Subject: Electric actuator for the fuel shaft of ship's engines

We build digital governors for large marine diesels and need an electric actuator that turns the engine's fuel shaft on their command. We expect to take 200 a year. This is an upper-middle product: price matters, but a failure at sea costs far more.

The actuator works a 250 mm lever through ±45 degrees. It must give 850 N m continuously at 180 degrees per second, and 1,400 N m at peak. In normal running the link pulls 3.2 kN. Corrections are small and never stop, so lost motion at the lever may be 3 arc minutes at most. If power fails, the lever must stay where it is against the full peak torque. When power returns, the governor must know the position without a search move.

Your housing enters a 160 H7 bore in our bracket and is held by eight M10 bolts on a 180 mm circle. The lever has a plain 85 mm bore, with its middle 61 mm past the bracket's face. Keep within 600 mm long, 350 wide and 310 high, and under 60 kg.

Our cabinet supplies three-phase 400 V through a servo drive, 3.9 kW continuous at most, and 24 V. The drive must not disturb the position signals. Ship's cables are 6 to 12 mm thick. The unit sits on the engine, in vibration and oil mist, and needs IP44. With the engine stopped, a crew must be able to change the motor while the lever stays connected.

We understand you have turning, milling, grinding, sheet metal, welding and paint in house, with foundries, extruders, moulders, heat treaters, gear cutters and precision grinders nearby.

## Design

## What the lever asks of the motor

180 degrees per second is 30 rpm. Continuous output is 850 N m × 3.14 rad/s = 2.7 kW. At peak the link force is 1,400 / 0.25 = 5.6 kN with the link square to the lever. If the link keeps its direction, that grows to 5.6 / cos 45° = 7.9 kN at the ends of travel, so the shaft and its bearings are sized for that, not for 3.2 kN.

A frameless servo motor with a 160 × 55 mm stator gives 21 N m continuously, 35 N m at peak and 2,000 rpm. With a gear efficiency of 0.8, torque needs a ratio of at least 850 / (21 × 0.8) = 51. Speed allows at most 2,000 / 30 = 66.7. I take 59, which puts the motor at 1,770 rpm.

## Four choices that set the layout

| Question | Option | Result |
|---|---|---|
| Reduction | None | 1,400 / 35 = 40 motor stacks, 2.2 m long: out |
| | Worm, motor across | Motor and encoder are 289 mm long; with half a 180 mm reducer that makes 379 mm, over the 350 limit |
| | Two planetary stages | 3 arc minutes at 51 mm radius is 0.045 mm for both stages together; possible, but with many ground gears |
| | **One cycloidal stage** | 59:1 within 35 mm, many pins sharing the load |
| Brake | At the output | Needs over 1,400 N m |
| | **On the motor shaft** | 32 N m is enough |
| Position encoder | At the output | Sees the gear's play, but competes with the lever for the shaft |
| | **On the motor's tail, multiturn** | The 90 degree stroke is 14.75 motor turns; it counts 4,096 |
| Motor joint | Shared housing | Shorter, but changing the motor opens the greased gear |
| | **Standard FF215 flange, 28 mm shaft** | Four M12 screws free the motor; the gear stays sealed |

Everything therefore lies on one line: encoder, motor, reducer, lever.

## Sixty pins and 0.9 mm of throw

Two discs of 59 lobes roll inside 60 pins of 5 mm on a 140 mm circle. They ride on opposed eccentrics with 0.9 mm throw, so their radial forces oppose each other. Eight output pins of 16 mm carry 21 mm rollers in 22.8 mm disc holes, which is the roller plus twice the throw.

The output pins are overhung. At peak, with the load shared evenly, the worst pin takes 4 × 700 / (8 × 0.051) = 6.9 kN from the rear disc, 27.4 mm from its root. That gives 6,900 × 27.4 / 402 mm³ = 470 MPa. A dowel of 60 HRC yields only above 1,500 MPa, but every motor turn loads it afresh, so its fatigue at the hole's edge must be worked out before release.

Lost motion comes from the plays. Lobes and ring pins add 0.020 mm at 53.1 mm radius; rollers, output pins and eccentric bearings add 0.015 mm at 51 mm. The sum is 2.3 arc minutes. It holds only with rollers paired by size group, and with pin grooves and output pin holes within a 0.01 mm position zone.

## Carrying the lever

Two taper roller bearings, 30214 and 30212, stand back to back in the housing. Taken at their middles, 33 mm apart, the front one carries 7.9 × 86.4 / 33 = 20.7 kN at peak, against a dynamic rating near 100 kN. The output shaft is weakest at the bearing nut's relief, 57 mm outside and 40 mm inside: 1,400,000 / 27,500 mm³ = 51 MPa in torsion. The link's 7.9 kN, 45.5 mm away, adds 26 MPa in bending. Together that is 92 MPa, against about 550 MPa yield for quenched and tempered 42CrMo4 of this size.

The lever's plain bore suits a bought 55 × 85 mm locking assembly rated at 2,200 N m. A key would bring play into a joint that reverses all day.

## Holding still, and knowing where

The spring-applied brake holds 32 × 59 = 1,890 N m without current. Its back also holds the outer ring of the motor's locating bearing. A resolver behind that bearing commutates the motor, and a bellows coupling drives the encoder. A screw plug in the encoder adapter opens the way to the coupling's clamp screw.

## Pieces and processes at 200 a year

| Pieces | Material | Process and what it asks |
|---|---|---|
| Output housing | Ductile iron | Sand-cast with a cored grease room; bores turned |
| Front and rear shield, 3 terminal boxes | Aluminium A356 | Sand-cast, 1.5° draft; seats machined |
| Motor body | Aluminium 6063-T6 | Extruded with fins and bolt holes, sawn, bored |
| Pin ring, output shaft | 42CrMo4 | Turned; pin grooves and pin holes jig-ground |
| 2 cycloid discs | 100Cr6 | Milled, hardened; lobes jig-ground |
| Eccentric shaft | 16MnCr5 | Turned, broached, case-hardened, ground |
| 2 side washers, 8 output rollers | 100Cr6 | Turned, hardened, ground |
| Rotor shaft, input cover, adapter plate | C45 | Turned, drilled or milled; fits ground |
| Rear cover, seal cover, encoder adapter, base and cap | Aluminium 6061-T6 | Turned and drilled |
| Encoder shaft | Stainless 303 | Turned, ground |
| Disc spacer | Phosphor bronze | Turned |
| 3 box lids, rating plate | Aluminium 5052-H32 | Laser-cut |
| 3 lid gaskets, 3 box gaskets | NBR foam | Cut from sheet |
| Encoder board | FR4 | Etched, placed |

Lobes, ring grooves and output pin holes go to an outside jig grinder, because our own grinders do only rounds and flats. Motor, brake, resolver, encoder kit, coupling, bearings, pins, seals, connectors and locking assembly are bought.

## Keeping power away from signals

Three equal boxes stand on the motor. One takes the phases and the brake, one the resolver and thermistor, one the encoder. Each has an eight-pole strip, an earth pillar and two M20 glands for 6 to 12 mm cable. The encoder's cable runs outside the motor, from a round plug to its own box.

## Assembly, grease and changing the motor

1. Press the pins into the output shaft, fit it with its taper bearings in the housing, set the nut and close the seal cover.
2. Stand the housing on its nose. Add pin ring, pins, rollers, front disc, eccentric shaft, spacer and rear disc. A 3 mm hole in each disc shows which way its eccentric must point.
3. Close with the input cover and adapter plate.
4. Shrink the stator into the body. Build rotor, brake, rear shield and resolver in the open, then enter them on a guide mandrel and close with the front shield.
5. Add encoder and boxes, and slide the motor's shaft into the reducer.

The reducer holds 250 g of grease. A nipple feeds it between the taper bearings, and spent grease leaves by a relief valve below the input cover. To change the motor, the crew must first block the lever, for which the actuator has no means yet. Only then may they disconnect the ship's cables, remove four M12 screws with their nuts and draw the motor rearward. The input seal stays on the eccentric shaft and keeps the grease in.

## Check against the brief

| Target | Verdict |
|---|---|
| 850 N m continuous, 1,400 peak | To be tested; needs gear efficiency over 850 / (21 × 59) = 0.69, about 0.8 expected |
| 180 degrees/s | Met: 1,770 of 2,000 rpm |
| ±45 degrees | Met; the shaft turns all round |
| Link force 3.2 kN | Met; at 7.9 kN the front bearing carries 20.7 of some 100 kN |
| Lost motion 3 arc minutes | 2.3 by sum of plays; to be tested |
| Hold 1,400 N m without power | Met at standstill: 1,890 N m; how far the lever moves while the brake closes must be worked out from its closing time |
| Position after a power cut | Met: a geared counter, 14.75 of 4,096 turns used |
| Bracket and lever | Sizes met: 160 h7 pilot, eight 11 mm holes on 180, lock centred 61 mm past the face; bolting open, as the bolts can enter only from the bracket's side |
| 600 × 350 × 310 mm | Met: 529 × 317 × 281 over lid screws and adapter plate |
| 60 kg | Met: 53 kg |
| 400 V, 24 V, 3.9 kW | Voltages met; power to be tested: at 850 N m the motor shaft needs 18 N m × 185 rad/s = 3.3 kW, which leaves 0.6 kW for losses |
| Clean signals, vibration, oil mist, IP44 | To be tested |
| Ship's cables 6 to 12 mm | Met: five free M20 glands of that range |
| Motor changed with lever connected | Missed: the layout lets the motor come off, but it is not safe until the lever can be blocked |
| Price | Not costed; quotes for bought parts, castings and jig grinding are needed |

Trade-offs, and points still open:

- The overhung output pins may give the front disc up to 70 per cent of the load. The eccentric bearing's estimated life at rated torque then falls from 340 to 110 million turns. At 1,770 rpm that is about 1,040 hours. Small corrections use fewer turns, but how many is to be asked of the buyer, and this needs an endurance test.
- The encoder does not see the gear's play, and its zero must be set again after a motor change.
- With the motor off, its brake is off too, and the lever is free. It could swing and crush a hand, so before release the actuator needs a means of blocking the lever against 1,400 N m, to be used before the M12 screws are loosened. The model does not yet have one. The place to hold is the eccentric shaft, where 1,400 / 59 = 24 N m is enough, but its seal and bearing leave no bare length to grip. Still to be worked out are how much longer shaft, input cover and adapter plate must be, a lock that takes hold at any angle and is reached with the motor in place, and what keeps it off the shaft in running.
- There are no end stops; the engine's linkage must have them, which the buyer has not yet confirmed.
- The waist behind the mounting flange is only 19.5 mm long, too short to enter an M10 bolt from there. The bolts must come through the bracket, with their nuts in the waist. If the buyer's bracket doesn't allow that, the waist must be longer; he is still to be asked.
- Discs, pin rings and output shafts depend on an outside grinder.

design.py (build123d, millimetres) builds the pieces and their assembly, and ends with product, the parts list, where each made piece names the folder of its shop programs. Its other words: bodies: what moves as one, the first standing still; joins: how the copies of a body hold; joints: a tree, each at 0 in the pose drawn; couples: gears, screws, belts and cables; cables: drawn only; order: each copy with the way it comes from, and how far; show: about six seconds of the product at work; stands: false if it is held, hung or bolted down; mounted: what a wall, door or bench holds; part_of: the larger machine; carries: the load of its use; yearly: how many are made in a year; spec: the ratings, loads, sizes and flows of such a product; drives: what moves each axis; tools: tool points with their payload; tolerances: datums, sizes and fits that matter, by piece. Part 1 of 4:

FILE: design.py
"""Marine fuel-rack actuator: multiturn encoder, brushless motor with brake, 59:1 cycloidal reducer, keyless output.

Round pieces are built about their own z axis. X_ names are stations along the shaft, from the motor's flange face.
A turned section is two rows of (diameter, z) corners, outside and inside; a third figure chamfers the corner.
"""
import functools
import math

from build123d import *


SLIP, WIDE_SLIP, GROUND_SLIP = 0.05, 0.1, 0.03  # play of a turned pilot, of one over 100 across, and of a ground one, taken off the male part
CENTRING = 0.01  # j6 in H6: play of the four spigots that line the rotor up with the eccentric shaft
MATCHED = 0.005  # play of the reducer's lobes, pins and rollers, which are paired by size groups; 2.3 arc minutes of backlash in all
PIN_POSITION = 0.01  # zone for the place of each ring pin's groove and each output pin's hole, which are jig-ground
SNUG, TIGHT, SHRINK = 0.012, 0.02, 0.04  # interference of a light bearing fit (k5), of a heavy one (m5, N7) or the rotor core, and of a taper cup or the end cap
EDGE = 0.5  # lead-in and edge break
BREAK = 0.3  # milled where a hand meets the mouths of open holes, and along the front shield's outlines
PITCH = {2.5: 0.45, 3: 0.5, 4: 0.7, 5: 0.8, 6: 1, 8: 1.25, 12: 1.75}  # ISO coarse threads
CLEARANCE = {3: 3.4, 4: 4.5, 5: 5.5, 6: 6.6, 8: 9, 12: 13.5}  # ISO 273 medium
CAP_HEAD = {3: (5.5, 2.5), 4: (7, 3), 5: (8.5, 4), 6: (10, 5), 8: (13, 6), 12: (18, 10)}  # ISO 4762 head and key
DRILL_POINT = 140
DOWEL_D, DOWEL_L, DOWEL_HOLE = 4, 12, 7  # clocks each housing to the next
DOWEL_PLAY, DOWEL_GRIP = 0.2, 0.02  # drilled over size in the piece that lifts off a dowel, reamed under size in the one that holds it
DOWEL_OVER = {3: 0.005, 4: 0.008, 8: 0.01, 16: 0.012}  # middle of m6

# Finned motor body
SQUARE = 194
BODY_L = 138
NOTCH, NOTCH_R = 65.5, 11.5  # corner valleys that clear the flange screws
PAD = 71  # flat in the middle of each side
FIN_PITCH, FIN_GROOVE_W, FIN_GROOVE_DEPTH = 11, 5, 6
FIN_GROOVES = [(PAD + FIN_GROOVE_W) / 2 + k * FIN_PITCH for k in range(2)]
CORNER_FINS = [(51.5, 96.5), (54.5, 96), (54, 90.5), (57, 88.5), (60, 94), (62, 92.5), (59.5, 87), (62, 84.5), (64, 87), (NOTCH, 86)]
BODY_BORE = 154  # as extruded
VOID_CIRCLE, VOID_W, VOID_ARC = 177, 8, 24  # evens out the wall under each valley
TIE_CIRCLE, TIE_AT, TIE_D, TIE_L = 176, 22.5, 8, 160
BODY_DOWEL_AT = 67.5
SHIELD_SPIGOT = 4

# Front shield, IEC FF215
FLANGE_T, FLANGE_D = 13, 243
STEP_T, STEP_D = 4.5, 221
FF_CIRCLE, FF_SPIGOT, FF_SPIGOT_L = 215, 180, 4  # the spigot is 180 j6
FF_SCREW, FF_SCREW_L = 12, 60
FF_KNURL, KNURL_DEPTH = (40, 45, ((0, 3.5), (7, 10.5))), 0.08  # ridges, their slant, and the two bands that they cover on the head
FRONT_WEB, FRONT_HUB_D, FRONT_HUB_L = 10, 92, 32
SHIELD_POCKET = 146
TIE_THREAD = 12.5
FRONT_BEARING = (35, 72, 17)  # 6207, floating
FRONT_BEARING_AT = 13  # its outer face, behind the flange face
FRONT_WAVE, WAVE_BITE = (62, 71.5, 0.6, 3), 0.15  # bore, outside, sheet and fitted height of its wave washer, which is 5 high when free
MOTOR_SEAL = (35, 52, 7)

# Rear shield and cover
REAR_PLATE_T, REAR_LOBE_R = 13, 7
BARREL_D, BARREL_L = 144, 30.5
BARREL_BORE, REAR_WEB = 120, 18
RIBS, RIB_T, RIB_L, RIB_REACH, RIB_BLEND = 24, 4, 28, 107, 2
REAR_HUB_D, REAR_HUB_L = 74, 37.5
REAR_BEARING = (25, 52, 15)  # 6205, locating: the brake's back holds its outer ring
REAR_SPOT = 1.5  # depth of the spot faces in the cast pocket
TIE_SEAT_D, TIE_SEAT = 14, 2
LEAD_CHANNEL_W, LEAD_CHANNEL, LEAD_CHANNEL_DEPTH = 10, 67, 8  # way for the resolver socket's leads
RESOLVER_SOCKET_R, RESOLVER_SOCKET_D, RESOLVER_SOCKET_PITCH, RESOLVER_SOCKET_SPOT = 48, 10, 0.75, 16  # M8 connector in the pocket's floor
REAR_COVER_T = 8
REAR_COVER_SPIGOT, REAR_COVER_CIRCLE, REAR_COVER_AT, REAR_COVER_DOWEL_AT = 2, 131, 22.5, 67.5
SHIELD_DRAFT = 1.5

# Stator, rotor, brake and resolver
STATOR_D, STATOR_BORE, STACK_L, END_TURN, END_TURN_D, STATOR_SLOTS = 160, 110, 55, 15, 144, 36
STATOR_FIT = 0.2  # shrunk in at 150 C; the hot aluminium body gives up 0.12 of it
STATOR_SCREW, STATOR_DOG, STATOR_DOG_AT = (8, 20), (5.5, 4), 4  # ISO 4028, under the rating plate, just inside the seat: the stack's keyway slides along its dog
STATOR_SEAT = 74.5  # from the body's front face to the stator's shoulder
AIR_GAP, ROTOR_BAND, MAGNET_T, POLES, ROTOR_BORE, ROTOR_L = 0.7, 0.8, 4, 10, 40, 57
BRAKE_D, BRAKE_L, BRAKE_CIRCLE, BRAKE_AT, BRAKE_PILOT_L = 126, 46, 104, 45, 3
BRAKE_FLANGE, BRAKE_DISC, BRAKE_ARMATURE, BRAKE_GAP, BRAKE_HUB_D = 6, 7, 6, 0.3, 40
BRAKE_SCREW, BRAKE_SCREW_L, BRAKE_SCREW_SPOT, BRAKE_THREAD = 6, 25, 11, 14
RESOLVER, RESOLVER_BORE = (17, 52.37, 24), 52.4  # size 21, 2.062 inches, and its seat
RESOLVER_NUT, RESOLVER_NUT_PITCH, RESOLVER_NUT_THREAD, RESOLVER_NUT_RELIEF = (16, 22, 3), 1, 4.5, 2
RESOLVER_SEAT, RESOLVER_GAP_D, RESOLVER_CLAMP_CIRCLE, RESOLVER_CLAMP_AT = 16, 33, 62, 60
CLEAT_D, CLEAT_T, CLEAT_HEEL = 12, 2, 0.5  # the resolver stands proud by the heel's height, so that the cleats always press it
DRIVE_D, DRIVE_L = 28, 60  # IEC shaft end, j6
KEY_IN_SHAFT, KEY_IN_HUB = {7: 4, 8: 5}, 3.3  # DIN 6885, by the key's height
DRIVE_KEY, CORE_KEY, BRAKE_KEY = (8, 7, 45), (12, 8, 40), (8, 7, 32)  # width, height, length
KEY_PLAY, KEYWAY_R = 0.02, 0.5  # a hub's keyway is JS9
TAIL_D, TAIL_L = 10, 8.5
SHAFT_CLIPS = {10: (1, 9.6, 1.1, 1.8), 25: (1.2, 23.9, 1.3, 3), 35: (1.5, 33, 1.6, 3.9)}  # DIN 471 thickness, groove, slot, width
CLIP_LUGS = {10: (3.3, 3, 1.5, 2.4), 25: (4.4, 4, 2, 4.2), 35: (5.6, 5, 2.5, 5)}  # height, width, plier hole, gap
BORE_CLIPS = {26: (1.2, 27.2, 1.3, 2.8)}  # DIN 472

# Terminal boxes: x across, y toward the glands, z outward
BOX_W, BOX_H, BOX_R, BOX_FOOT_R, BOX_DRAFT = 96, 53.5, 6, 3, 1.5
X_BOX = -120
LID_T, LID_SCREWS, LID_HEAD_D, LID_HEAD_H = 3, 84, 9.5, 3
GASKET_T, GASKET_GAP = 1.5, 1  # closed-cell foam, squeezed by a third
LID_STOP_D, FOOT_D, STOP_PLAY = 9, 10, 0.6  # collars through the gaskets, so that the screws clamp metal
BOX_WALL, GLAND_WALL, BOX_FLOOR, BOX_SEAT, LID_BOSS = 4.5, 8, 6.5, 5, 7
BOX_SCREWS, BOX_SEAT_D, BOX_GASKET_W = 48, 12, 70
BOX_FILLET = 2
LEAD_HOLE_D, LEAD_HOLE_Y = 20.5, -17
LEAD_BUSH, LEAD_BUSH_FLANGE = (18, 20, 32), (26, 1)  # keeps the leads off the edges of box and body
RAIL_W, RAIL_Y, RAIL_TOP = 12, 8, 15  # carries the terminal strip
EARTH_Y, EARTH_HOLE_D, EARTH_SPOT = 25, 13, (12, 0.5)  # the earth pillar passes through the box's floor, to a bare spot face on the motor body
EARTH_PILLAR, EARTH_WASHER = (5, 15, 8, 8), (5.3, 10, 0.6)  # thread, length, stud, across flats; DIN 6798 A
GLAND_D, GLAND_PITCH, GLAND_SPACING, GLAND_Z, GLAND_SEAT, GLAND_SEAT_D, GLAND_H = 20, 1.5, 36, 34, 45.8, 28, 24
STRIP_POLES, STRIP_PITCH, STRIP_W, STRIP_H, STRIP_SEAT, STRIP_SCREWS = 8, 8, 16.5, 13, 6.4, 48
STRIP_WIRE_Z, STRIP_TUBE, STRIP_BORE, STRIP_CLAMPS = 3.4, 4.4, 2.8, (-4.2, 4.2)

# Rating plate and labels
RATING_L, RATING_W, RATING_T, X_RATING = 65, 40, 0.5, -63
RIVETS, RIVET_HEAD = (59, 33), (4, 1.3)
RIVET_D, RIVET_L, RIVET_RIDGE, RIVET_HOLE = 2, 5, 0.04, 6  # ISO 8746: its raised ridges grip a hole of the nominal size
LABEL_T = 0.2

# Adapter plate and input cover
ADAPTER_D, ADAPTER_T = 244, 23.5
ADAPTER_RECESS = 10
COVER_T = 12
COVER_PILOT, COVER_PILOT_L, COVER_HUB_D, COVER_HUB_L = 140, 4, 86, 20.5
RING_SCREW_CIRCLE, RING_SCREWS, RING_SCREW_AT, RING_SCREW = 165, 12, 15, 8
LONG_SCREW_L, SHORT_SCREW_L, RING_SCREW_SEAT_D = 70, 60, 14
RING_DOWEL_D, RING_DOWEL_L, RING_DOWEL_IN = 8, 60, 9
INPUT_BEARING, INPUT_ROLLERS = (45, 75, 16), (18, 7.5, 8)  # NJ 1009, C 44 kN; count, diameter and length of its rollers
INPUT_FLOAT = 0.5  # end play of the eccentric shaft, which takes up the taper bearing's width tolerance
INPUT_SEAL = (42, 62, 8)
FACE_RING, FACE_GROOVE_W, FACE_GROOVE_DEPTH = (148, 2), 2.7, 1.5  # O-ring on each face of the pin ring
RELIEF_D, RELIEF_Z, RELIEF_THREAD, RELIEF_WAY_D, RELIEF_MOUTH = 6, 5, 7, 3, (4, 67)  # under the cover: lets out air and spent grease from beside the ring pins

# Cycloidal stage
RING_D = 180
RING_L, RING_PILOT, RING_PILOT_L, RING_BORE = 32, 154, 3, 139.2
RATIO = 59
RING_PINS, PIN_CIRCLE, PIN_D, PIN_LEAD, THROW = RATIO + 1, 140, 5, 0.3, 0.9
DISC_T, DISC_BORE, DISC_PLAY = 16, 70, 0.1
LOBE_POINTS = 32  # through which the curve of one lobe is laid; they crowd toward the roots
INDEX_D, INDEX_R = 3, 61  # this hole points the way of the disc's own cam
SPACER_D, SPACER_BORE = 134.6, 125
CAM_D, CAM_L, CAM_LEAD, CAM_CORNER, CAM_COLLAR_D, CAM_ROLLERS = 50, 16.2, 1, 0.5, 62, 17
SIDE_WASHER_D, SIDE_WASHER_T = 62, 3
END_CAP = (38, 6)
DRIVE_PINS, DRIVE_CIRCLE, DRIVE_PIN_D, DRIVE_PIN_L = 8, 102, 16, 60
DRIVE_PIN_IN, DRIVE_PIN_GRIP, DRIVE_PIN_VENT = 26, 0.03, 5  # each pin is pressed down to the floor of a blind hole
ROLLER_D = 21

# Output housing and shaft
BAND_D, BAND_L, CONE_L, WAIST_D, WAIST_L, WAIST_R = 196, 20, 30.5, 162, 19.5, 4
BAND_LIP = 16  # how far the band reaches over the pin ring
MOUNT_D, MOUNT_T, MOUNT_CIRCLE, MOUNT_HOLES, MOUNT_HOLE_D = 202, 15, 180, 8, 11
PILOT_D, PILOT_L, NOSE_D, NOSE_L = 160, 11, 159, 46
PILOT_SEAT = PILOT_D - 0.02  # middle of h7, for the engine's bracket
RING_THREAD = 18
CARRIER_D, CARRIER_T, CARRIER_GAP, CARRIER_SHOULDER = 128, 28, 0.5, 2
CHAMBER_D, CHAMBER = 148, (6, 33)  # cored grease room round the carrier, from and to
REAR_TAPER = (70, 125, 26.25, 24, 21)  # 30214: bore, outside, width, cone, cup
FRONT_TAPER = (60, 110, 23.75, 22, 19)  # 30212
TAPER_SPAN, REAR_SHOULDER_D, FRONT_SHOULDER_D, FRONT_SHOULDER_L = 8, 113, 99, 6  # between the cups
NUT_D, NUT_FACE_D, NUT_L, NUT_PITCH, NUT_SLOT = 80, 73, 11, 2, (7, 3)  # KM 12
TAB_WASHER_D, TAB_WASHER_T, TABS, TAB_LEAN, TAB_SLOT_W, TAB_SLOT_FLOOR = 86, 1.5, 17, 25, 8, 27.6  # MB 12, and the shaft's slot for its inner tab
NIPPLE_AT, NIPPLE_D, NIPPLE_PITCH, NIPPLE_THREAD, NIPPLE_WAY_D = 292.5, 8, 1, 8, 5  # under the mounting flange: feeds grease between the taper bearings
SEAL_COVER_D, SEAL_COVER_T, SEAL_COVER_PILOT, SEAL_COVER_PILOT_L, SEAL_COVER_CIRCLE = 146, 9, 114, 7, 130
SEAL_COVER_RING, OUTPUT_SEAL = (110, 2), (55, 72, 8)
JACK_SCREW, JACK_AT = 6, 30  # two tapped holes, for screws that push the seal cover off
STUB_D, STUB_L = 55, 57
LOCK_D, LOCK_L, LOCK_RING_L, LOCK_CIRCLE, LOCK_SCREWS, LOCK_SCREW_AT = 85, 24, 20, 70, 14, 13.5
LOCK_GAP, LOCK_SLIT, LOCK_SLIT_AT = 3, 2.5, 124
LOCK_KNURL = (36, 0, ((2.5, 7),))
LOCK_TAPER = 9
LEVER_L = 250  # the engine's lever, which the locking assembly holds on the stub

# Encoder: z points rearward, angles run from the near side over the top
ENCODER_ADAPTER_D, ENCODER_ADAPTER_L = 99, 29
ENCODER_SPIGOT, ENCODER_SPIGOT_L, ENCODER_BORE, ENCODER_SCREW_CIRCLE = 76, 3, 68, 88
ENCODER_SCREW_AT, ENCODER_DOWEL_AT = 65, 200
NECK_D, V_D, V_LAND, V_ANGLE, V_REACH = 88, 98, 2, 20, 7.5
CLAMP_T, CLAMP_LUG_GAP, CLAMP_LUG_T, CLAMP_SCREW_R = 1.2, 12, 3, 57
SOCKET_AT, SOCKET_Z, SOCKET_SEAT, SOCKET_D, PLUG_END = 31, 15, 47, 20, 100
PORT_AT, PORT_Z, PORT_SEAT, PORT_HEAD_D = 98, 17, 44.5, 21
PORT_D, PORT_PITCH = 16, 1.5  # the socket has the same pitch
COLLAR_D, COLLAR_Z, COLLAR_T = 103, 9, 3
CAP_D, CAP_L, CAP_RIM, CAP_RIM_H, CAP_NOTCHES, CAP_NOTCH_W = 104, 33.5, 3, 2, 60, 2.5
CAP_THREAD, CAP_PITCH, CAP_THREAD_L, CAP_END, CAP_RING = 98, 1.5, 10, 2.5, (95, 1.5)
ENCODER_BEARING, ENCODER_BEARING_AT, ENCODER_HUB_D, ENCODER_HUB_L = (10, 26, 8), 10, 36, 11  # 6000
ENCODER_SHIM, ENCODER_WAVE = (10.06, 16, 0.5), (21.4, 25.6, 0.3, 1.4)  # the wave washer, 3.2 high when free, preloads both bearings through the shim between their inner rings
ENCODER_POCKET, HARNESS_R, HARNESS_WAY = 86, 28.5, (17, 6)  # the harness passes with its plug on
CODE_DISC_D, CODE_DISC_Z, CODE_HUB, CODE_SHAFT_D = 46, 18, (14, 25), 8
PINION_D, PINION_TEETH, PINION_Z, PINION_L = 14, 26, 20.5, 3  # module 0.5, on the disc's hub: drives the turn counter
SCANNER_AT, SCANNER_H, SCANNER_SCREWS = 210, 12, (33, 20)
SCANNER_DOWELS, SCANNER_DOWEL, SCANNER_DOWEL_IN = (26, 21), (3, 8), 4.5  # hold the light gate true to the tracks
STANDOFF_CIRCLE, STANDOFF_AT, STANDOFF_L = 72, 30, 15
BOARD_D, BOARD_T, SCANNER_WAY, SCANNER_WAY_R = 82, 1.6, (13, 6), 35
HEADER_PITCH, LINE_HEADER_Y, SCANNER_HEADER_R = 2, 19, 27
COUPLING_D, COUPLING_L, COUPLING_HUB = 25, 25, 8
COUPLING_AT = 20  # a key through the port meets its clamp screw
JOINT_RING, PORT_RING = (78, 2), (16.2, 20, 1.5)  # O-ring under the V-band, and DIN 7603 ring under the screw plug
ENCODER_CABLE_D = 6.5

# Stations
X_BODY_FRONT = -FLANGE_T - STEP_T
X_BODY = X_BODY_FRONT - BODY_L
X_STATOR = X_BODY_FRONT - STATOR_SEAT
X_ROTOR = X_STATOR - (ROTOR_L - STACK_L) / 2
X_FRONT_BEARING = -FRONT_BEARING_AT - FRONT_BEARING[2]
X_BRAKE = X_BODY - BRAKE_PILOT_L
X_REAR_BEARING = X_BRAKE - REAR_BEARING[2]
X_RESOLVER = X_BODY - REAR_HUB_L + RESOLVER_SEAT
X_RESOLVER_NUT = X_RESOLVER - RESOLVER[2]
X_TAIL = X_RESOLVER_NUT - RESOLVER_NUT_THREAD - TAIL_L
X_REAR_COVER = X_BODY - REAR_PLATE_T - BARREL_L
X_ENCODER = X_REAR_COVER - REAR_COVER_T
X_ENCODER_BASE = X_ENCODER - ENCODER_ADAPTER_L - V_REACH
X_COUPLING = X_TAIL + COUPLING_HUB
X_RING = ADAPTER_T + COVER_T
X_STAGE = X_RING - RING_PILOT_L
X_HOUSING = X_RING + RING_L
X_CARRIER = X_HOUSING + CARRIER_GAP
X_REAR_TAPER = X_CARRIER + CARRIER_T + CARRIER_SHOULDER + REAR_TAPER[2]
X_FRONT_TAPER = X_REAR_TAPER + TAPER_SPAN
X_NUT = X_FRONT_TAPER + FRONT_TAPER[2]
X_THREAD_END = X_NUT + 2 * TAB_WASHER_T + NUT_L
X_MOUNT = X_HOUSING - BAND_LIP + BAND_L + CONE_L + WAIST_L + MOUNT_T
X_NOSE = X_MOUNT + NOSE_L
X_LOCK = X_NOSE + LOCK_GAP
STAGE_L = RING_L + RING_PILOT_L
SPACER_T = STAGE_L - 2 * DISC_T - 4 * DISC_PLAY
BOX_BASE = SQUARE / 2 + GASKET_GAP
LID_Z = BOX_H + GASKET_GAP
EARTH_SEAT = -GASKET_GAP - EARTH_SPOT[1]
EARTH_Z = EARTH_SEAT + EARTH_WASHER[2] + EARTH_PILLAR[1]
AXIS_Z = BOX_BASE + LID_Z + LID_T + LID_HEAD_H
FLOOR_Z = COLLAR_Z + COLLAR_T
BOARD_Z = FLOOR_Z + STANDOFF_L
V_ROOT = V_LAND + (V_D - NECK_D) / 2 * math.tan(math.radians(V_ANGLE))
UP = (Align.CENTER, Align.CENTER, Align.MIN)


def polar(r, angle):
    return r * math.cos(math.radians(angle)), r * math.sin(math.radians(angle))


def circle_of(count, d, first=0):
    return [polar(d / 2, first + 360 * k / count) for k in range(count)]


def corners_of(w, h):
    return [(-w / 2, -h / 2), (w / 2, -h / 2), (w / 2, h / 2), (-w / 2, h / 2)]


# Hole patterns
FF_HOLES = circle_of(4, FF_CIRCLE, 45)
TIE_HOLES = circle_of(4, TIE_CIRCLE, TIE_AT)
BODY_DOWEL = [polar(TIE_CIRCLE / 2, BODY_DOWEL_AT)]
BRAKE_HOLES = circle_of(4, BRAKE_CIRCLE, BRAKE_AT)
RESOLVER_HOLES = circle_of(3, RESOLVER_CLAMP_CIRCLE, RESOLVER_CLAMP_AT)
REAR_COVER_HOLES = circle_of(4, REAR_COVER_CIRCLE, REAR_COVER_AT)
REAR_COVER_DOWEL = [polar(REAR_COVER_CIRCLE / 2, REAR_COVER_DOWEL_AT)]
ENCODER_HOLES = circle_of(4, ENCODER_SCREW_CIRCLE, ENCODER_SCREW_AT)
ENCODER_DOWEL = [polar(ENCODER_SCREW_CIRCLE / 2, ENCODER_DOWEL_AT)]
COVER_ENCODER_HOLES, COVER_ENCODER_DOWEL = ([(-x, y) for x, y in holes] for holes in (ENCODER_HOLES, ENCODER_DOWEL))
RING_HOLES = circle_of(RING_SCREWS, RING_SCREW_CIRCLE, RING_SCREW_AT)
SHORT_SCREW_HOLES = RING_HOLES[1::3]
LONG_SCREW_HOLES = [p for p in RING_HOLES if p not in SHORT_SCREW_HOLES]
RING_DOWELS = circle_of(2, RING_SCREW_CIRCLE)
PIN_PLACES = circle_of(RING_PINS, PIN_CIRCLE)
DRIVE_PLACES = circle_of(DRIVE_PINS, DRIVE_CIRCLE, 180 / DRIVE_PINS)
MOUNT_PLACES = circle_of(MOUNT_HOLES, MOUNT_CIRCLE)
SEAL_COVER_HOLES = circle_of(6, SEAL_COVER_CIRCLE)
JACK_HOLES = circle_of(2, SEAL_COVER_CIRCLE, JACK_AT)
LOCK_HOLES = circle_of(LOCK_SCREWS, LOCK_CIRCLE, LOCK_SCREW_AT)
LID_HOLES = corners_of(LID_SCREWS, LID_SCREWS)
BOX_HOLES = corners_of(BOX_SCREWS, BOX_SCREWS)
STRIP_HOLES = [(side * STRIP_SCREWS / 2, RAIL_Y) for side in (-1, 1)]
GLAND_XS = (-GLAND_SPACING / 2, GLAND_SPACING / 2)
RIVET_HOLES = corners_of(*RIVETS)
STANDOFF_HOLES = circle_of(3, STANDOFF_CIRCLE, STANDOFF_AT)
SCANNER_HOLES, SCANNER_DOWEL_HOLES = ([polar(r, SCANNER_AT + side * spread) for side in (-1, 1)] for r, spread in (SCANNER_SCREWS, SCANNER_DOWELS))
LONG_SCREW_SEAT = ADAPTER_T - (LONG_SCREW_L - SHORT_SCREW_L)
DISC_HOLE_D = ROLLER_D + 2 * THROW
ROLLER_L, ROLLER_BORE = STAGE_L - 0.2, DRIVE_PIN_D + DOWEL_OVER[DRIVE_PIN_D] + MATCHED


def chamfered(corners):
    """For each (diameter, z, chamfer) corner of a closed section, its one or two (radius, z) points."""
    flat = [Vector(c[0] / 2, c[1]) for c in corners]
    beside = lambda k: (flat[k - 1], flat[(k + 1) % len(flat)])
    cut = [[p + (n - p).normalized() * c[2] for n in beside(k)] if len(c) > 2 else [p] for k, (p, c) in enumerate(zip(flat, corners))]
    return [[(p.X, p.Y) for p in points] for points in cut]


def half_section(outside, inside=None):
    """Sketch to revolve about Z."""
    inside = inside or [(0, outside[0][1]), (0, outside[-1][1])]
    with BuildSketch(Plane.XZ) as section:
        Polygon(*[p for points in chamfered(outside + inside[::-1]) for p in points], align=None)
    return section.sketch


def band(inner, outer, z, width, chamfer_by=0):
    """Sketch of a plain ring or a groove, to revolve about Z."""
    edge = (chamfer_by,) if chamfer_by else ()
    return half_section([(outer, z, *edge), (outer, z + width, *edge)], inner and [(inner, z, *edge), (inner, z + width, *edge)])


def tap_drill(d, pitch=None):
    return round((d - (pitch or PITCH[d])) * 10 + 0.01) / 10


def drill_depth(d, thread, pitch=None):
    """Depth of the full drilled diameter under a blind thread."""
    return thread + 2.5 * (pitch or PITCH[d])


def point_length(d):
    return d / 2 / math.tan(math.radians(DRILL_POINT / 2))


@functools.cache
def blind_hole(d, depth):
    """Cutter for a drilled or reamed hole, from z = 0 down."""
    with BuildPart() as hole:
        revolve(half_section([(0, -depth - point_length(d)), (d, -depth), (d, 0)], [(0, 0)]), Axis.Z)
    return hole.part


@functools.cache
def tapped_hole(d, thread, pitch=None):
    """Cutter for a blind tapped hole, from z = 0 down."""
    with BuildPart() as hole:
        revolve(band(0, d, -thread, thread), Axis.Z)
        add(blind_hole(tap_drill(d, pitch), drill_depth(d, thread, pitch)))
    return hole.part


def from_above(z, points):
    return [Pos(x, y, z) for x, y in points]


def from_below(z, points):
    return [Pos(x, y, z) * Rot(180, 0, 0) for x, y in points]


def radial(angle, r, z):
    """A place on a round wall, with z pointing outward."""
    return Rot(0, 0, angle) * Pos(r, 0, z) * Rot(0, 90, 0)


def motor_side(angle):
    """Where a terminal box stands on the motor body: 0 the far side, 180 the near side, 270 below."""
    out, toward = Vector(*polar(1, angle)), Vector(0, 0, -1) if angle == 270 else Vector(0, -1, 0)
    return Location(Plane(origin=out * SQUARE / 2 + Vector(0, 0, X_BOX - X_BODY), x_dir=toward.cross(out), z_dir=out))


NEAR, FAR, BELOW = 180, 0, 270
RATING_PLACE = Location(Plane(origin=(0, SQUARE / 2, X_RATING - X_BODY), x_dir=(0, 0, 1), z_dir=(0, 1, 0)))


# ---------------------------------------------------------------- motor

def notched_square(lobe_r=0):
    """The motor's outline: a square with a round-bottomed valley at each corner."""
    with BuildSketch() as outline:
        Rectangle(SQUARE, SQUARE)
        with GridLocations(2 * NOTCH + SQUARE / 2, 2 * NOTCH + SQUARE / 2, 2, 2):
            RectangleRounded(SQUARE / 2, SQUARE / 2, NOTCH_R, mode=Mode.SUBTRACT)
        if lobe_r:
            fillet([v for v in outline.vertices() if max(abs(v.X), abs(v.Y)) > SQUARE / 2 - 1], lobe_r)
    return outline.sketch


@functools.cache
def body_profile():
    """Section of the extrusion."""
    with BuildSketch() as grooves:
        with Locations(*[(x, SQUARE / 2) for x in FIN_GROOVES]):
            RectangleRounded(FIN_GROOVE_W, 2 * FIN_GROOVE_DEPTH, 1)
        Polygon(*CORNER_FINS, (NOTCH + 1, CORNER_FINS[-1][1]), (NOTCH + 1, SQUARE), (FIN_GROOVES[1], SQUARE), (FIN_GROOVES[1], CORNER_FINS[0][1]), align=None)
        mirror(about=Plane.YZ)
    with BuildSketch() as profile:
        add(notched_square())
        with PolarLocations(0, 4):
            add(grooves.sketch, mode=Mode.SUBTRACT)
        fillet([v for v in profile.vertices() if any(math.dist(sorted((abs(v.X), abs(v.Y))), p) < 0.01 for p in CORNER_FINS)], 0.7)
        Circle(BODY_BORE / 2, mode=Mode.SUBTRACT)
        for k in range(4):
            with BuildLine(mode=Mode.PRIVATE) as arc:
                CenterArc((0, 0), VOID_CIRCLE / 2, 45 + 90 * k - VOID_ARC / 2, VOID_ARC)
            SlotArc(arc.edge(), VOID_W, mode=Mode.SUBTRACT)
        with Locations(*TIE_HOLES):
            Circle((TIE_D + 1) / 2, mode=Mode.SUBTRACT)
    return profile.sketch


BODY_BORE_ROW = [(STATOR_D + 2 * EDGE, 0), (STATOR_D, EDGE), (STATOR_D, SHIELD_SPIGOT + 1), (BODY_BORE - 2, SHIELD_SPIGOT + 1),
                 (BODY_BORE - 2, BODY_L - STATOR_SEAT), (STATOR_D - STATOR_FIT, BODY_L - STATOR_SEAT), (STATOR_D - STATOR_FIT, BODY_L - STATOR_SEAT + STACK_L),
                 (STATOR_D, BODY_L - STATOR_SEAT + STACK_L + 1), (STATOR_D, BODY_L - 1), (STATOR_D + 2, BODY_L)]
BOX_THREAD, EARTH_THREAD = 13, 10
STATOR_PIN_Z, STATOR_PIN_FLOOR = BODY_L - STATOR_SEAT + STACK_L - STATOR_DOG_AT, SQUARE / 2 - EDGE - STATOR_SCREW[1]


def make_motor_body():
    with BuildPart() as body:
        extrude(body_profile(), BODY_L)
        revolve(half_section(BODY_BORE_ROW), Axis.Z, mode=Mode.SUBTRACT)
        with Locations(*from_below(0, BODY_DOWEL), *from_above(BODY_L, BODY_DOWEL)):
            add(blind_hole(DOWEL_D - DOWEL_GRIP, DOWEL_HOLE), mode=Mode.SUBTRACT)
        with Locations(*[motor_side(side) * Pos(x, y) for side in (NEAR, FAR, BELOW) for x, y in BOX_HOLES]):
            add(tapped_hole(5, BOX_THREAD), mode=Mode.SUBTRACT)
        with Locations(*[motor_side(side) * Pos(0, EARTH_Y, -EARTH_SPOT[1]) for side in (NEAR, FAR, BELOW)]):
            Cylinder(EARTH_SPOT[0] / 2, EARTH_SPOT[1], align=UP, mode=Mode.SUBTRACT)
            add(tapped_hole(EARTH_PILLAR[0], EARTH_THREAD), mode=Mode.SUBTRACT)
        with Locations(*[motor_side(side) * Pos(0, LEAD_HOLE_Y) for side in (NEAR, FAR)]):
            Hole(LEAD_HOLE_D / 2, SQUARE / 4)
        with Locations(radial(90, SQUARE / 2, STATOR_PIN_Z)):
            Hole(STATOR_SCREW[0] / 2, SQUARE / 4)
        with Locations(*[RATING_PLACE * Pos(x, y) for x, y in RIVET_HOLES]):
            add(blind_hole(RIVET_D, RIVET_HOLE), mode=Mode.SUBTRACT)
    return body.part


def flange_outline():
    with BuildSketch() as outline:
        Rectangle(SQUARE, SQUARE)
        Circle(FLANGE_D / 2, mode=Mode.INTERSECT)
        fillet(outline.vertices(), 4)
    return outline.sketch


def step_outline():
    with BuildSketch() as outline:
        add(notched_square())
        Circle(STEP_D / 2, mode=Mode.INTERSECT)
    return outline.sketch


def draft_over(length):
    """What the casting draft takes off a diameter over that length."""
    return 2 * length * math.tan(math.radians(SHIELD_DRAFT))


WAVE_SEAT = FRONT_WAVE[3] - FRONT_BEARING_AT
FRONT_SHIELD_BORE = [(FRONT_BEARING[1], -FRONT_HUB_L, 1), (FRONT_BEARING[1], WAVE_SEAT), (MOTOR_SEAL[1] - 4, WAVE_SEAT), (MOTOR_SEAL[1] - 4, -MOTOR_SEAL[2]), (MOTOR_SEAL[1], -MOTOR_SEAL[2]), (MOTOR_SEAL[1], 0, EDGE),
                     (FF_SPIGOT - 16, 0), (FF_SPIGOT - 16, FF_SPIGOT_L, EDGE)]
FRONT_SHIELD_RIM = [(FRONT_HUB_D + 8, -FRONT_HUB_L), (FRONT_HUB_D + 8, X_BODY_FRONT - SHIELD_SPIGOT), (STATOR_D - CENTRING, X_BODY_FRONT - SHIELD_SPIGOT, EDGE), (STATOR_D - CENTRING, X_BODY_FRONT),
                    (FF_SPIGOT + 8, X_BODY_FRONT), (FF_SPIGOT + 8, 0), (FF_SPIGOT - CENTRING, 0), (FF_SPIGOT - CENTRING, FF_SPIGOT_L, EDGE)]


def front_shield_pocket(over=0):
    """The cast hollow between rim and hub, which takes the stator's end turns."""
    deep = FRONT_HUB_L + over - FRONT_WEB
    with BuildSketch(Plane.XZ) as pocket:
        Polygon((FRONT_HUB_D / 2 + draft_over(FRONT_HUB_L - FRONT_WEB) / 2, -FRONT_WEB), ((FRONT_HUB_D - draft_over(over)) / 2, -FRONT_HUB_L - over),
                ((SHIELD_POCKET + draft_over(deep)) / 2, -FRONT_HUB_L - over), (SHIELD_POCKET / 2, -FRONT_WEB), align=None)
        fillet(pocket.vertices().group_by(Axis.Y)[-1], 4)
    return pocket.sketch


def make_front_shield():
    with BuildPart() as shield:
        extrude(flange_outline(), X_BODY_FRONT, taper=SHIELD_DRAFT)
        with BuildSketch(Plane.XY.offset(-FLANGE_T)):
            Circle(FLANGE_D)
            add(step_outline(), mode=Mode.SUBTRACT)
        extrude(amount=-STEP_T, mode=Mode.SUBTRACT)
        revolve(band(0, FF_SPIGOT + 8, X_BODY_FRONT, -X_BODY_FRONT), Axis.Z, mode=Mode.SUBTRACT)
        revolve(half_section(FRONT_SHIELD_RIM, FRONT_SHIELD_BORE), Axis.Z)
        revolve(front_shield_pocket(), Axis.Z, mode=Mode.SUBTRACT)
        with Locations(*FF_HOLES):
            Hole(CLEARANCE[FF_SCREW] / 2)
        with Locations(*from_below(X_BODY_FRONT, TIE_HOLES)):
            add(tapped_hole(TIE_D, TIE_THREAD), mode=Mode.SUBTRACT)
        with Locations(*from_below(X_BODY_FRONT, BODY_DOWEL)):
            add(blind_hole(DOWEL_D + DOWEL_PLAY, DOWEL_HOLE), mode=Mode.SUBTRACT)
    return shield.part


BARREL_END = -REAR_PLATE_T - BARREL_L
REAR_BEARING_SEAT, REAR_SPOT_Z = X_REAR_BEARING - X_BODY, REAR_SPOT - REAR_WEB
REAR_SHIELD_BORE = [(RESOLVER_BORE, -REAR_HUB_L, EDGE), (RESOLVER_BORE, RESOLVER_SEAT - REAR_HUB_L), (REAR_BEARING[1] - 7, RESOLVER_SEAT - REAR_HUB_L), (REAR_BEARING[1] - 7, REAR_BEARING_SEAT),
                    (REAR_BEARING[1], REAR_BEARING_SEAT), (REAR_BEARING[1], -BRAKE_PILOT_L, EDGE), (BRAKE_D, -BRAKE_PILOT_L), (BRAKE_D, 0, EDGE), (SHIELD_POCKET + 2, 0), (SHIELD_POCKET + 2, SHIELD_SPIGOT, EDGE)]
REAR_SHIELD_SPIGOT = [(STATOR_D - CENTRING, 0), (STATOR_D - CENTRING, SHIELD_SPIGOT, EDGE)]
REAR_COVER_THREAD, RESOLVER_THREAD = 11, 10
BARREL_SEAT = REAR_COVER_SPIGOT + 1
BARREL_CAST_BORE = BARREL_BORE - 4
BARREL = [(BARREL_D, BARREL_END, EDGE), (BARREL_D + draft_over(BARREL_L), -REAR_PLATE_T), (STATOR_D + 8, -REAR_PLATE_T), (STATOR_D + 8, 0)]
BARREL_MOUTH = [(BARREL_BORE, BARREL_END, EDGE), (BARREL_BORE, BARREL_END + BARREL_SEAT), (BARREL_CAST_BORE - 6, BARREL_END + BARREL_SEAT), (BARREL_CAST_BORE - 6, -REAR_HUB_L)]
RIB_ANGLES = [360 * k / RIBS for k in range(RIBS)]


def rear_shield_pocket(over=0):
    """The cast hollow between barrel and hub."""
    deep = -REAR_WEB - BARREL_END
    with BuildSketch(Plane.XZ) as pocket:
        Polygon(((REAR_HUB_D + draft_over(deep)) / 2, -REAR_WEB), ((REAR_HUB_D - draft_over(over)) / 2, BARREL_END - over),
                ((BARREL_CAST_BORE + draft_over(deep + over)) / 2, BARREL_END - over), (BARREL_CAST_BORE / 2, -REAR_WEB), align=None)
        fillet(pocket.vertices().group_by(Axis.Y)[-1], 3)
    return pocket.sketch


def rib_reach(angle):
    """A rib runs out at the plate's edge."""
    off = abs((angle + 45) % 90 - 45)
    edge = (NOTCH + NOTCH_R) * math.sqrt(2) - NOTCH_R if off > 40 else SQUARE / 2 / math.cos(math.radians(off))
    return min(edge - RIB_BLEND, RIB_REACH)


@functools.cache
def rib(reach):
    """A gusset with a round back, drafted toward the barrel's end; both its ends are sunk in the casting."""
    run, foot = (reach - BARREL_D / 2) / RIB_L, BARREL_D / 2 - 8
    with BuildPart() as gusset:
        for z, r, t in ((1 - REAR_PLATE_T, reach + run, RIB_T + draft_over(RIB_L)), (-REAR_PLATE_T - RIB_L - 1.5 / run, BARREL_D / 2 - 1.5, RIB_T)):
            with BuildSketch(Plane.XY.offset(z)):
                with Locations(((foot + r) / 2, 0)):
                    SlotOverall(r - foot, t)
        loft(ruled=True)
    return gusset.part


def ribbed_blank(stock=0):
    """Plate, barrel and ribs of the rear shield, solid, with that much stock on both ends."""
    with BuildPart() as blank:
        plain = revolve(half_section([(BARREL_D - draft_over(10), BARREL_END - 10), BARREL[1], (1.5 * SQUARE, -REAR_PLATE_T), (1.5 * SQUARE, stock)]), Axis.Z)
        ribs = [rib(rib_reach(angle)).rotate(Axis.Z, angle) for angle in RIB_ANGLES]
        add(ribs)
        root = blank.edges().filter_by(GeomType.CIRCLE).filter_by(lambda e: abs(2 * e.radius - BARREL[1][0]) < 0.01)
        fillet([*new_edges(plain, *ribs, combined=blank.part), *root], RIB_BLEND)
        with BuildSketch(Plane.XY.offset(stock)):
            add(notched_square(REAR_LOBE_R))
        extrude(amount=BARREL_END - 2 * stock, taper=SHIELD_DRAFT, mode=Mode.INTERSECT)
    return blank.part


def make_rear_shield():
    with BuildPart() as shield:
        add(ribbed_blank())
        chamfer(shield.edges().group_by(Axis.Z)[0], EDGE)
        Hole(REAR_COVER_CIRCLE / 2)
        revolve(half_section([(REAR_COVER_CIRCLE + 2, BARREL_END), (REAR_COVER_CIRCLE + 2, -1), (STATOR_D - CENTRING, -1), REAR_SHIELD_SPIGOT[1]], BARREL_MOUTH + REAR_SHIELD_BORE), Axis.Z)
        revolve(rear_shield_pocket(), Axis.Z, mode=Mode.SUBTRACT)
        with Locations(*from_below(-REAR_PLATE_T - RIB_BLEND, TIE_HOLES)):
            CounterBoreHole(CLEARANCE[TIE_D] / 2, TIE_SEAT_D / 2, TIE_SEAT + RIB_BLEND)
        for holes, d, spot in ((BRAKE_HOLES, CLEARANCE[BRAKE_SCREW], BRAKE_SCREW_SPOT), ([(RESOLVER_SOCKET_R, 0)], RESOLVER_SOCKET_D, RESOLVER_SOCKET_SPOT)):
            with Locations(*from_below(REAR_SPOT_Z, holes)):
                Cylinder(spot / 2, REAR_WEB, align=UP, mode=Mode.SUBTRACT)
                Hole(d / 2)
        with Locations(*from_above(0, BODY_DOWEL)):
            add(blind_hole(DOWEL_D + DOWEL_PLAY, DOWEL_HOLE), mode=Mode.SUBTRACT)
        with Locations(*from_below(BARREL_END, REAR_COVER_HOLES)):
            add(tapped_hole(5, REAR_COVER_THREAD), mode=Mode.SUBTRACT)
        with Locations(*from_below(BARREL_END, REAR_COVER_DOWEL)):
            add(blind_hole(DOWEL_D - DOWEL_GRIP, DOWEL_HOLE), mode=Mode.SUBTRACT)
        with Locations(*from_below(-REAR_HUB_L, RESOLVER_HOLES)):
            add(tapped_hole(4, RESOLVER_THREAD), mode=Mode.SUBTRACT)
        with BuildSketch():
            with Locations(((RESOLVER_SOCKET_R + LEAD_CHANNEL) / 2, 0)):
                SlotCenterToCenter(LEAD_CHANNEL - RESOLVER_SOCKET_R, LEAD_CHANNEL_W)
        extrude(amount=-LEAD_CHANNEL_DEPTH, mode=Mode.SUBTRACT)
    return shield.part


REAR_COVER = ([(BARREL_D, -REAR_COVER_T, EDGE), (BARREL_D, 0, EDGE), (BARREL_BORE - WIDE_SLIP, 0), (BARREL_BORE - WIDE_SLIP, REAR_COVER_SPIGOT, EDGE)],
              [(ENCODER_SPIGOT, -REAR_COVER_T, EDGE), (ENCODER_SPIGOT, REAR_COVER_SPIGOT, EDGE)])
M4_SEAT, M5_SEAT = (8, 4.5), (9.5, 5)  # counterbores


def make_rear_cover():
    with BuildPart() as cover:
        revolve(half_section(*REAR_COVER), Axis.Z)
        with Locations(*from_below(-REAR_COVER_T, REAR_COVER_HOLES)):
            CounterBoreHole(CLEARANCE[5] / 2, M5_SEAT[0] / 2, M5_SEAT[1])
        with Locations(*from_above(REAR_COVER_SPIGOT, COVER_ENCODER_HOLES)):
            CounterBoreHole(CLEARANCE[4] / 2, M4_SEAT[0] / 2, M4_SEAT[1])
        with Locations(*from_above(0, REAR_COVER_DOWEL)):
            add(blind_hole(DOWEL_D + DOWEL_PLAY, DOWEL_L / 2), mode=Mode.SUBTRACT)
        with Locations(*from_below(-REAR_COVER_T, COVER_ENCODER_DOWEL)):
            add(blind_hole(DOWEL_D + DOWEL_PLAY, DOWEL_HOLE), mode=Mode.SUBTRACT)
    return cover.part


REAR_JOURNAL, CORE_SEAT, FRONT_JOURNAL = REAR_BEARING[0] + SNUG, ROTOR_BORE + TIGHT, FRONT_BEARING[0] + SNUG
ROTOR_SHAFT = [(TAIL_D, X_TAIL, EDGE), (TAIL_D, X_TAIL + TAIL_L), (RESOLVER_NUT[0], X_TAIL + TAIL_L, EDGE), (RESOLVER_NUT[0], X_RESOLVER_NUT + RESOLVER_NUT_RELIEF), (RESOLVER[0] - GROUND_SLIP, X_RESOLVER_NUT + RESOLVER_NUT_RELIEF + EDGE),
               (RESOLVER[0] - GROUND_SLIP, X_RESOLVER), (REAR_JOURNAL, X_RESOLVER, 1), (REAR_JOURNAL, X_BRAKE + BRAKE_L), (ROTOR_BORE - 6, X_BRAKE + BRAKE_L, EDGE), (ROTOR_BORE - 6, X_ROTOR), (CORE_SEAT, X_ROTOR, 1), (CORE_SEAT, X_ROTOR + ROTOR_L),
               (ROTOR_BORE + 4, X_ROTOR + ROTOR_L, EDGE), (ROTOR_BORE + 4, X_FRONT_BEARING, EDGE), (FRONT_JOURNAL, X_FRONT_BEARING), (FRONT_JOURNAL, 0, 1), (DRIVE_D, 0), (DRIVE_D, DRIVE_L, 1)]
ROTOR_GROOVES = [(SHAFT_CLIPS[FRONT_BEARING[0]][1], -FRONT_BEARING_AT, SHAFT_CLIPS[FRONT_BEARING[0]][2]),
                 (SHAFT_CLIPS[REAR_BEARING[0]][1], X_REAR_BEARING - SHAFT_CLIPS[REAR_BEARING[0]][2], SHAFT_CLIPS[REAR_BEARING[0]][2]),
                 (RESOLVER_NUT[0] - 1.6 * RESOLVER_NUT_PITCH, X_RESOLVER_NUT, RESOLVER_NUT_RELIEF)]
KEYWAYS = {key: (d / 2 - KEY_IN_SHAFT[key[1]], x) for key, d, x in ((DRIVE_KEY, DRIVE_D, DRIVE_L / 2), (CORE_KEY, ROTOR_BORE, X_ROTOR + ROTOR_L / 2), (BRAKE_KEY, REAR_BEARING[0], X_BRAKE + BRAKE_L / 2))}  # floor, middle
CENTRE_D = 4  # centre holes for turning and grinding


def centre_hole():
    """Cutter for a 60 degree centre, from z = 0 down."""
    with BuildPart() as hole:
        Cone(CENTRE_D / 2, 0, CENTRE_D / 2 * math.sqrt(3), align=UP, rotation=(180, 0, 0))
    return hole.part

def make_rotor_shaft():
    with BuildPart() as shaft:
        revolve(half_section(ROTOR_SHAFT), Axis.Z)
        for root, z, width in ROTOR_GROOVES:
            revolve(band(root, ROTOR_BORE, z, width), Axis.Z, mode=Mode.SUBTRACT)
        for (width, height, length), place in KEYWAYS.items():
            with BuildSketch(Plane(radial(0, *place))):
                SlotOverall(length, width)
            extrude(amount=height, mode=Mode.SUBTRACT)
        with Locations(*from_above(DRIVE_L, [(0, 0)]), *from_below(X_TAIL, [(0, 0)])):
            add(centre_hole(), mode=Mode.SUBTRACT)
    return shaft.part


def stator_slots(inset):
    with BuildSketch() as slots:
        with PolarLocations(STATOR_BORE / 2 + 9, STATOR_SLOTS):
            Trapezoid(7.5 - 2 * inset, 14 - 2 * inset, 85, rotation=90)
    return slots.sketch


def make_stator_stack():
    with BuildPart() as stack:
        revolve(band(STATOR_BORE, STATOR_D - STATOR_FIT + 2 * SHRINK, 0, STACK_L, EDGE), Axis.Z)  # 160 as sold, drawn with 0.08 of its 0.2 interference
        with BuildSketch():
            with Locations((0, STATOR_PIN_FLOOR)):
                Rectangle(STATOR_DOG[0] + 0.5, STATOR_DOG[1], align=(Align.CENTER, Align.MIN))
            add(stator_slots(0))
            with PolarLocations(STATOR_BORE / 2 + 1, STATOR_SLOTS):
                Rectangle(4, 2)
        extrude(amount=STACK_L, mode=Mode.SUBTRACT)
    return stack.part


def make_stator_winding():
    with BuildPart() as winding:
        extrude(stator_slots(0.3), STACK_L)
        for z in (-END_TURN, STACK_L):
            revolve(band(STATOR_BORE + 3, END_TURN_D, z, END_TURN), Axis.Z)
        ends = winding.edges().filter_by(GeomType.CIRCLE).group_by(Axis.Z)
        fillet(ends[0] + ends[-1], 4)
    return winding.part


MAGNET_D = STATOR_BORE - 2 * (AIR_GAP + ROTOR_BAND)


def hub_keyway(bore, key):
    """Sketch of a hub's keyway, from the axis toward +X."""
    with BuildSketch() as keyway:
        RectangleRounded(bore / 2 + KEY_IN_HUB, key[0] + KEY_PLAY, KEYWAY_R, align=(Align.MIN, Align.CENTER))
    return keyway.sketch


def make_rotor_core():
    with BuildPart() as core:
        revolve(band(ROTOR_BORE, MAGNET_D - 2 * MAGNET_T, 0, ROTOR_L, EDGE), Axis.Z)
        extrude(hub_keyway(ROTOR_BORE, CORE_KEY), ROTOR_L, mode=Mode.SUBTRACT)
        with PolarLocations((ROTOR_BORE + MAGNET_D) / 4 - 3, POLES, 180 / POLES):
            Hole(8)
    return core.part


def make_rotor_magnets():
    with BuildPart() as magnets:
        revolve(band(MAGNET_D - 2 * MAGNET_T, MAGNET_D + 2 * ROTOR_BAND, 1, ROTOR_L - 2), Axis.Z)
        with BuildSketch():
            with PolarLocations(MAGNET_D / 2 - MAGNET_T, POLES):
                Rectangle(2 * MAGNET_T - 0.2, 4)
        extrude(amount=ROTOR_L, mode=Mode.SUBTRACT)
    return magnets.part


BRAKE_POLE = BRAKE_L - BRAKE_FLANGE - BRAKE_DISC - BRAKE_ARMATURE - BRAKE_GAP
BRAKE_BORE, BRAKE_COIL = 46, (60, 94, 21)
BRAKE_SPRING_CIRCLE, BRAKE_SPRING_D, BRAKE_SPRING_DEPTH, BRAKE_SLEEVE_D = 112, 8, 20, 10
BRAKE_SPRINGS, BRAKE_SLEEVES = circle_of(6, BRAKE_SPRING_CIRCLE), circle_of(3, BRAKE_SPRING_CIRCLE, 90)


def make_brake_body():
    """Coil carrier, with its back on z = 0, and the flange that three sleeves hold off it."""
    with BuildPart() as body:
        revolve(band(BRAKE_BORE, BRAKE_D - SLIP, 0, BRAKE_POLE, EDGE), Axis.Z)
        revolve(band(BRAKE_BORE, BRAKE_D, BRAKE_L - BRAKE_FLANGE, BRAKE_FLANGE, EDGE), Axis.Z)
        revolve(band(*BRAKE_COIL[:2], BRAKE_POLE - BRAKE_COIL[2], BRAKE_COIL[2]), Axis.Z, mode=Mode.SUBTRACT)
        with Locations(*from_above(BRAKE_POLE, BRAKE_SLEEVES)):
            Cylinder(BRAKE_SLEEVE_D / 2, BRAKE_L - BRAKE_FLANGE - BRAKE_POLE, align=UP)
        with Locations(*from_below(BRAKE_POLE, BRAKE_SPRINGS)):
            Cylinder(BRAKE_SPRING_D / 2 + 0.2, BRAKE_SPRING_DEPTH, align=UP, mode=Mode.SUBTRACT)
        with Locations(*from_below(0, BRAKE_HOLES)):
            add(tapped_hole(BRAKE_SCREW, BRAKE_THREAD), mode=Mode.SUBTRACT)
    return body.part


def make_brake_coil():
    with BuildPart() as coil:
        revolve(band(*BRAKE_COIL[:2], BRAKE_POLE - BRAKE_COIL[2], BRAKE_COIL[2] - 1), Axis.Z)
    return coil.part


def make_brake_armature():
    """Armature plate with the six springs that press it on the disc while the coil has no current: 1000 N on two linings, at 0.4 and radius 40."""
    low = BRAKE_POLE + BRAKE_GAP
    with BuildPart() as armature:
        revolve(band(BRAKE_BORE, BRAKE_D - 1, low, BRAKE_ARMATURE), Axis.Z)
        with Locations(*BRAKE_SLEEVES):
            Hole(BRAKE_SLEEVE_D / 2 + 0.2, BRAKE_L)
        with BuildSketch(Plane.XY.offset(low)):
            with Locations(*BRAKE_SPRINGS):
                Circle(BRAKE_SPRING_D / 2)
                Circle(BRAKE_SPRING_D / 2 - 1.5, mode=Mode.SUBTRACT)
        extrude(amount=-BRAKE_GAP - BRAKE_SPRING_DEPTH)
    return armature.part


def make_brake_rotor():
    """Keyed hub, and the friction disc that slides on its splines."""
    bore = REAR_JOURNAL + GROUND_SLIP
    with BuildPart() as rotor:
        revolve(half_section([(bore + 10, 0), (bore + 10, BRAKE_POLE), (BRAKE_HUB_D, BRAKE_POLE), (BRAKE_HUB_D, BRAKE_L, EDGE)], [(bore, 0, EDGE), (bore, BRAKE_L, 1)]), Axis.Z)
        revolve(band(BRAKE_HUB_D, BRAKE_SPRING_CIRCLE - BRAKE_SLEEVE_D - 2, BRAKE_L - BRAKE_FLANGE - BRAKE_DISC, BRAKE_DISC), Axis.Z)
        extrude(hub_keyway(bore, BRAKE_KEY), BRAKE_L, mode=Mode.SUBTRACT)
    return rotor.part


def make_resolver_stator():
    _, d, length = RESOLVER
    with BuildPart() as stator:
        revolve(half_section([(d, 0, EDGE), (d, RESOLVER_SEAT + CLEAT_HEEL), (d - 4, RESOLVER_SEAT + CLEAT_HEEL), (d - 4, length, EDGE)], [(RESOLVER_GAP_D, 0), (RESOLVER_GAP_D, length)]), Axis.Z)
    return stator.part


def make_resolver_rotor():
    bore, _, length = RESOLVER
    with BuildPart() as rotor:
        revolve(band(bore, bore + 6, 0, length, EDGE), Axis.Z)
        for z, width, d in ((2, 10, RESOLVER_GAP_D - 0.6), (12, 3, RESOLVER_GAP_D - 5), (15, 7, RESOLVER_GAP_D - 0.6)):  # poles, end turns, rotary transformer
            revolve(band(bore + 6, d, z, width), Axis.Z)
    return rotor.part


def make_resolver_nut():
    with BuildPart() as nut:
        revolve(band(RESOLVER_NUT[0], RESOLVER_NUT[1], 0, RESOLVER_NUT[2], 0.3), Axis.Z)
        with PolarLocations(RESOLVER_NUT[1] / 2, 4):
            Box(2.6, 3, 2 * RESOLVER_NUT[2], mode=Mode.SUBTRACT)
    return nut.part


M8, M8_COLLAR, M8_TAIL, M8_OUTLET = 8, 3, 7, (14, 14)  # the angled plug's outlet: height and reach


def make_resolver_socket():
    with BuildPart() as socket:
        revolve(half_section([(RESOLVER_SOCKET_D, -M8_TAIL, EDGE), (RESOLVER_SOCKET_D, 0)]), Axis.Z)
        add(hexagon(12, 0, M8_COLLAR))
        with Locations((0, 0, M8_COLLAR)):
            Hole(M8 / 2, 2 * M8_COLLAR + 1)
    return socket.part


def make_resolver_plug():
    """Coupling screw and angled body; z from the socket's seat, the outlet toward +Y."""
    high, reach = M8_OUTLET
    with BuildPart() as plug:
        revolve(half_section([(M8, -M8_COLLAR, EDGE), (M8, M8_COLLAR), (10, M8_COLLAR, 0.3), (10, 3 * M8_COLLAR, 0.3), (9, 3 * M8_COLLAR), (9, high + 4.5, 1)]), Axis.Z)
        with Locations(Pos(0, 0, high) * Rot(-90, 0, 0)):
            Cylinder(4, reach, align=UP)
            with Locations((0, 0, reach)):
                Hole(2, 5)
    return plug.part


def make_cleat():
    """The heel, toward +X, stands on the shield and the toe on the resolver."""
    with BuildPart() as cleat:
        revolve(band(4.3, CLEAT_D, 0, CLEAT_HEEL + CLEAT_T), Axis.Z)
        with Locations((-CLEAT_D / 4, 0)):
            Box(CLEAT_D, CLEAT_D, CLEAT_HEEL, align=UP, mode=Mode.SUBTRACT)
    return cleat.part


def make_coupling():
    with BuildPart() as coupling:
        for z in (0, COUPLING_L - COUPLING_HUB):
            revolve(band(TAIL_D, COUPLING_D, z, COUPLING_HUB, EDGE), Axis.Z)
        revolve(band(COUPLING_D - 9, COUPLING_D - 7, COUPLING_HUB, COUPLING_L - 2 * COUPLING_HUB), Axis.Z)
        for k in range(4):  # bellows
            revolve(band(COUPLING_D - 7, COUPLING_D - 1, COUPLING_HUB + 1 + 2 * k, 1), Axis.Z)
        for z in (COUPLING_HUB / 2, COUPLING_L - COUPLING_HUB / 2):  # each hub's slit and clamp screw
            with Locations((COUPLING_D / 2, 0, z)):
                Box(COUPLING_D, 1, COUPLING_HUB, mode=Mode.SUBTRACT)
            with Locations(Pos(COUPLING_D / 3, 0, z) * Rot(90, 0, 0)):
                Cylinder(1.5, 14)
    return coupling.part


# ---------------------------------------------------------------- terminal boxes

def box_mouth():
    """The opening of a box: it leaves a boss in each corner."""
    side, glands, boss = BOX_W / 2 - BOX_WALL, BOX_W / 2 - GLAND_WALL, LID_SCREWS / 2 - LID_BOSS
    with BuildSketch() as mouth:
        with Locations((0, (glands - side) / 2)):
            Rectangle(2 * boss, side + glands)
        Rectangle(2 * side, 2 * boss)
        fillet([v for v in mouth.vertices() if abs(abs(v.X) - abs(v.Y)) < 0.01], 1.2)
        fillet([v for v in mouth.vertices() if abs(abs(v.X) - abs(v.Y)) > 3], 3.5)
    return mouth.sketch


def box_block(stock=0):
    """A box's outside, with that much stock on rim and foot."""
    grow = stock * math.tan(math.radians(BOX_DRAFT))
    with BuildPart() as block:
        with BuildSketch(Plane.XY.offset(BOX_H + stock)):
            RectangleRounded(BOX_W + 2 * grow, BOX_W + 2 * grow, BOX_R + grow)
        extrude(amount=-BOX_H - stock, taper=BOX_DRAFT)
        fillet(block.edges().group_by(Axis.Z)[0], BOX_FOOT_R)
        if stock:
            extrude(block.faces().sort_by(Axis.Z)[0], stock, taper=2 * BOX_DRAFT)
    return block.part


def box_room(stock=0):
    """What the core leaves: the hollow, less a rail for the terminal strip."""
    with BuildPart() as room:
        with BuildSketch(Plane.XY.offset(BOX_H + stock)):
            add(box_mouth())
        extrude(amount=BOX_FLOOR - BOX_H - stock, taper=BOX_DRAFT)
        with BuildSketch(Plane.XY.offset(RAIL_TOP + stock)):
            with Locations((0, RAIL_Y)):
                SlotOverall(STRIP_POLES * STRIP_PITCH, RAIL_W)
        extrude(amount=BOX_FLOOR - RAIL_TOP - stock, taper=-2 * BOX_DRAFT, mode=Mode.SUBTRACT)
        fillet(room.edges().group_by(Axis.Z)[0], BOX_FILLET)
    return room.part


GLAND_PLACES = [Pos(x, GLAND_SEAT, GLAND_Z) * Rot(-90, 0, 0) for x in GLAND_XS]
LID_THREAD, STRIP_THREAD = 11, 7
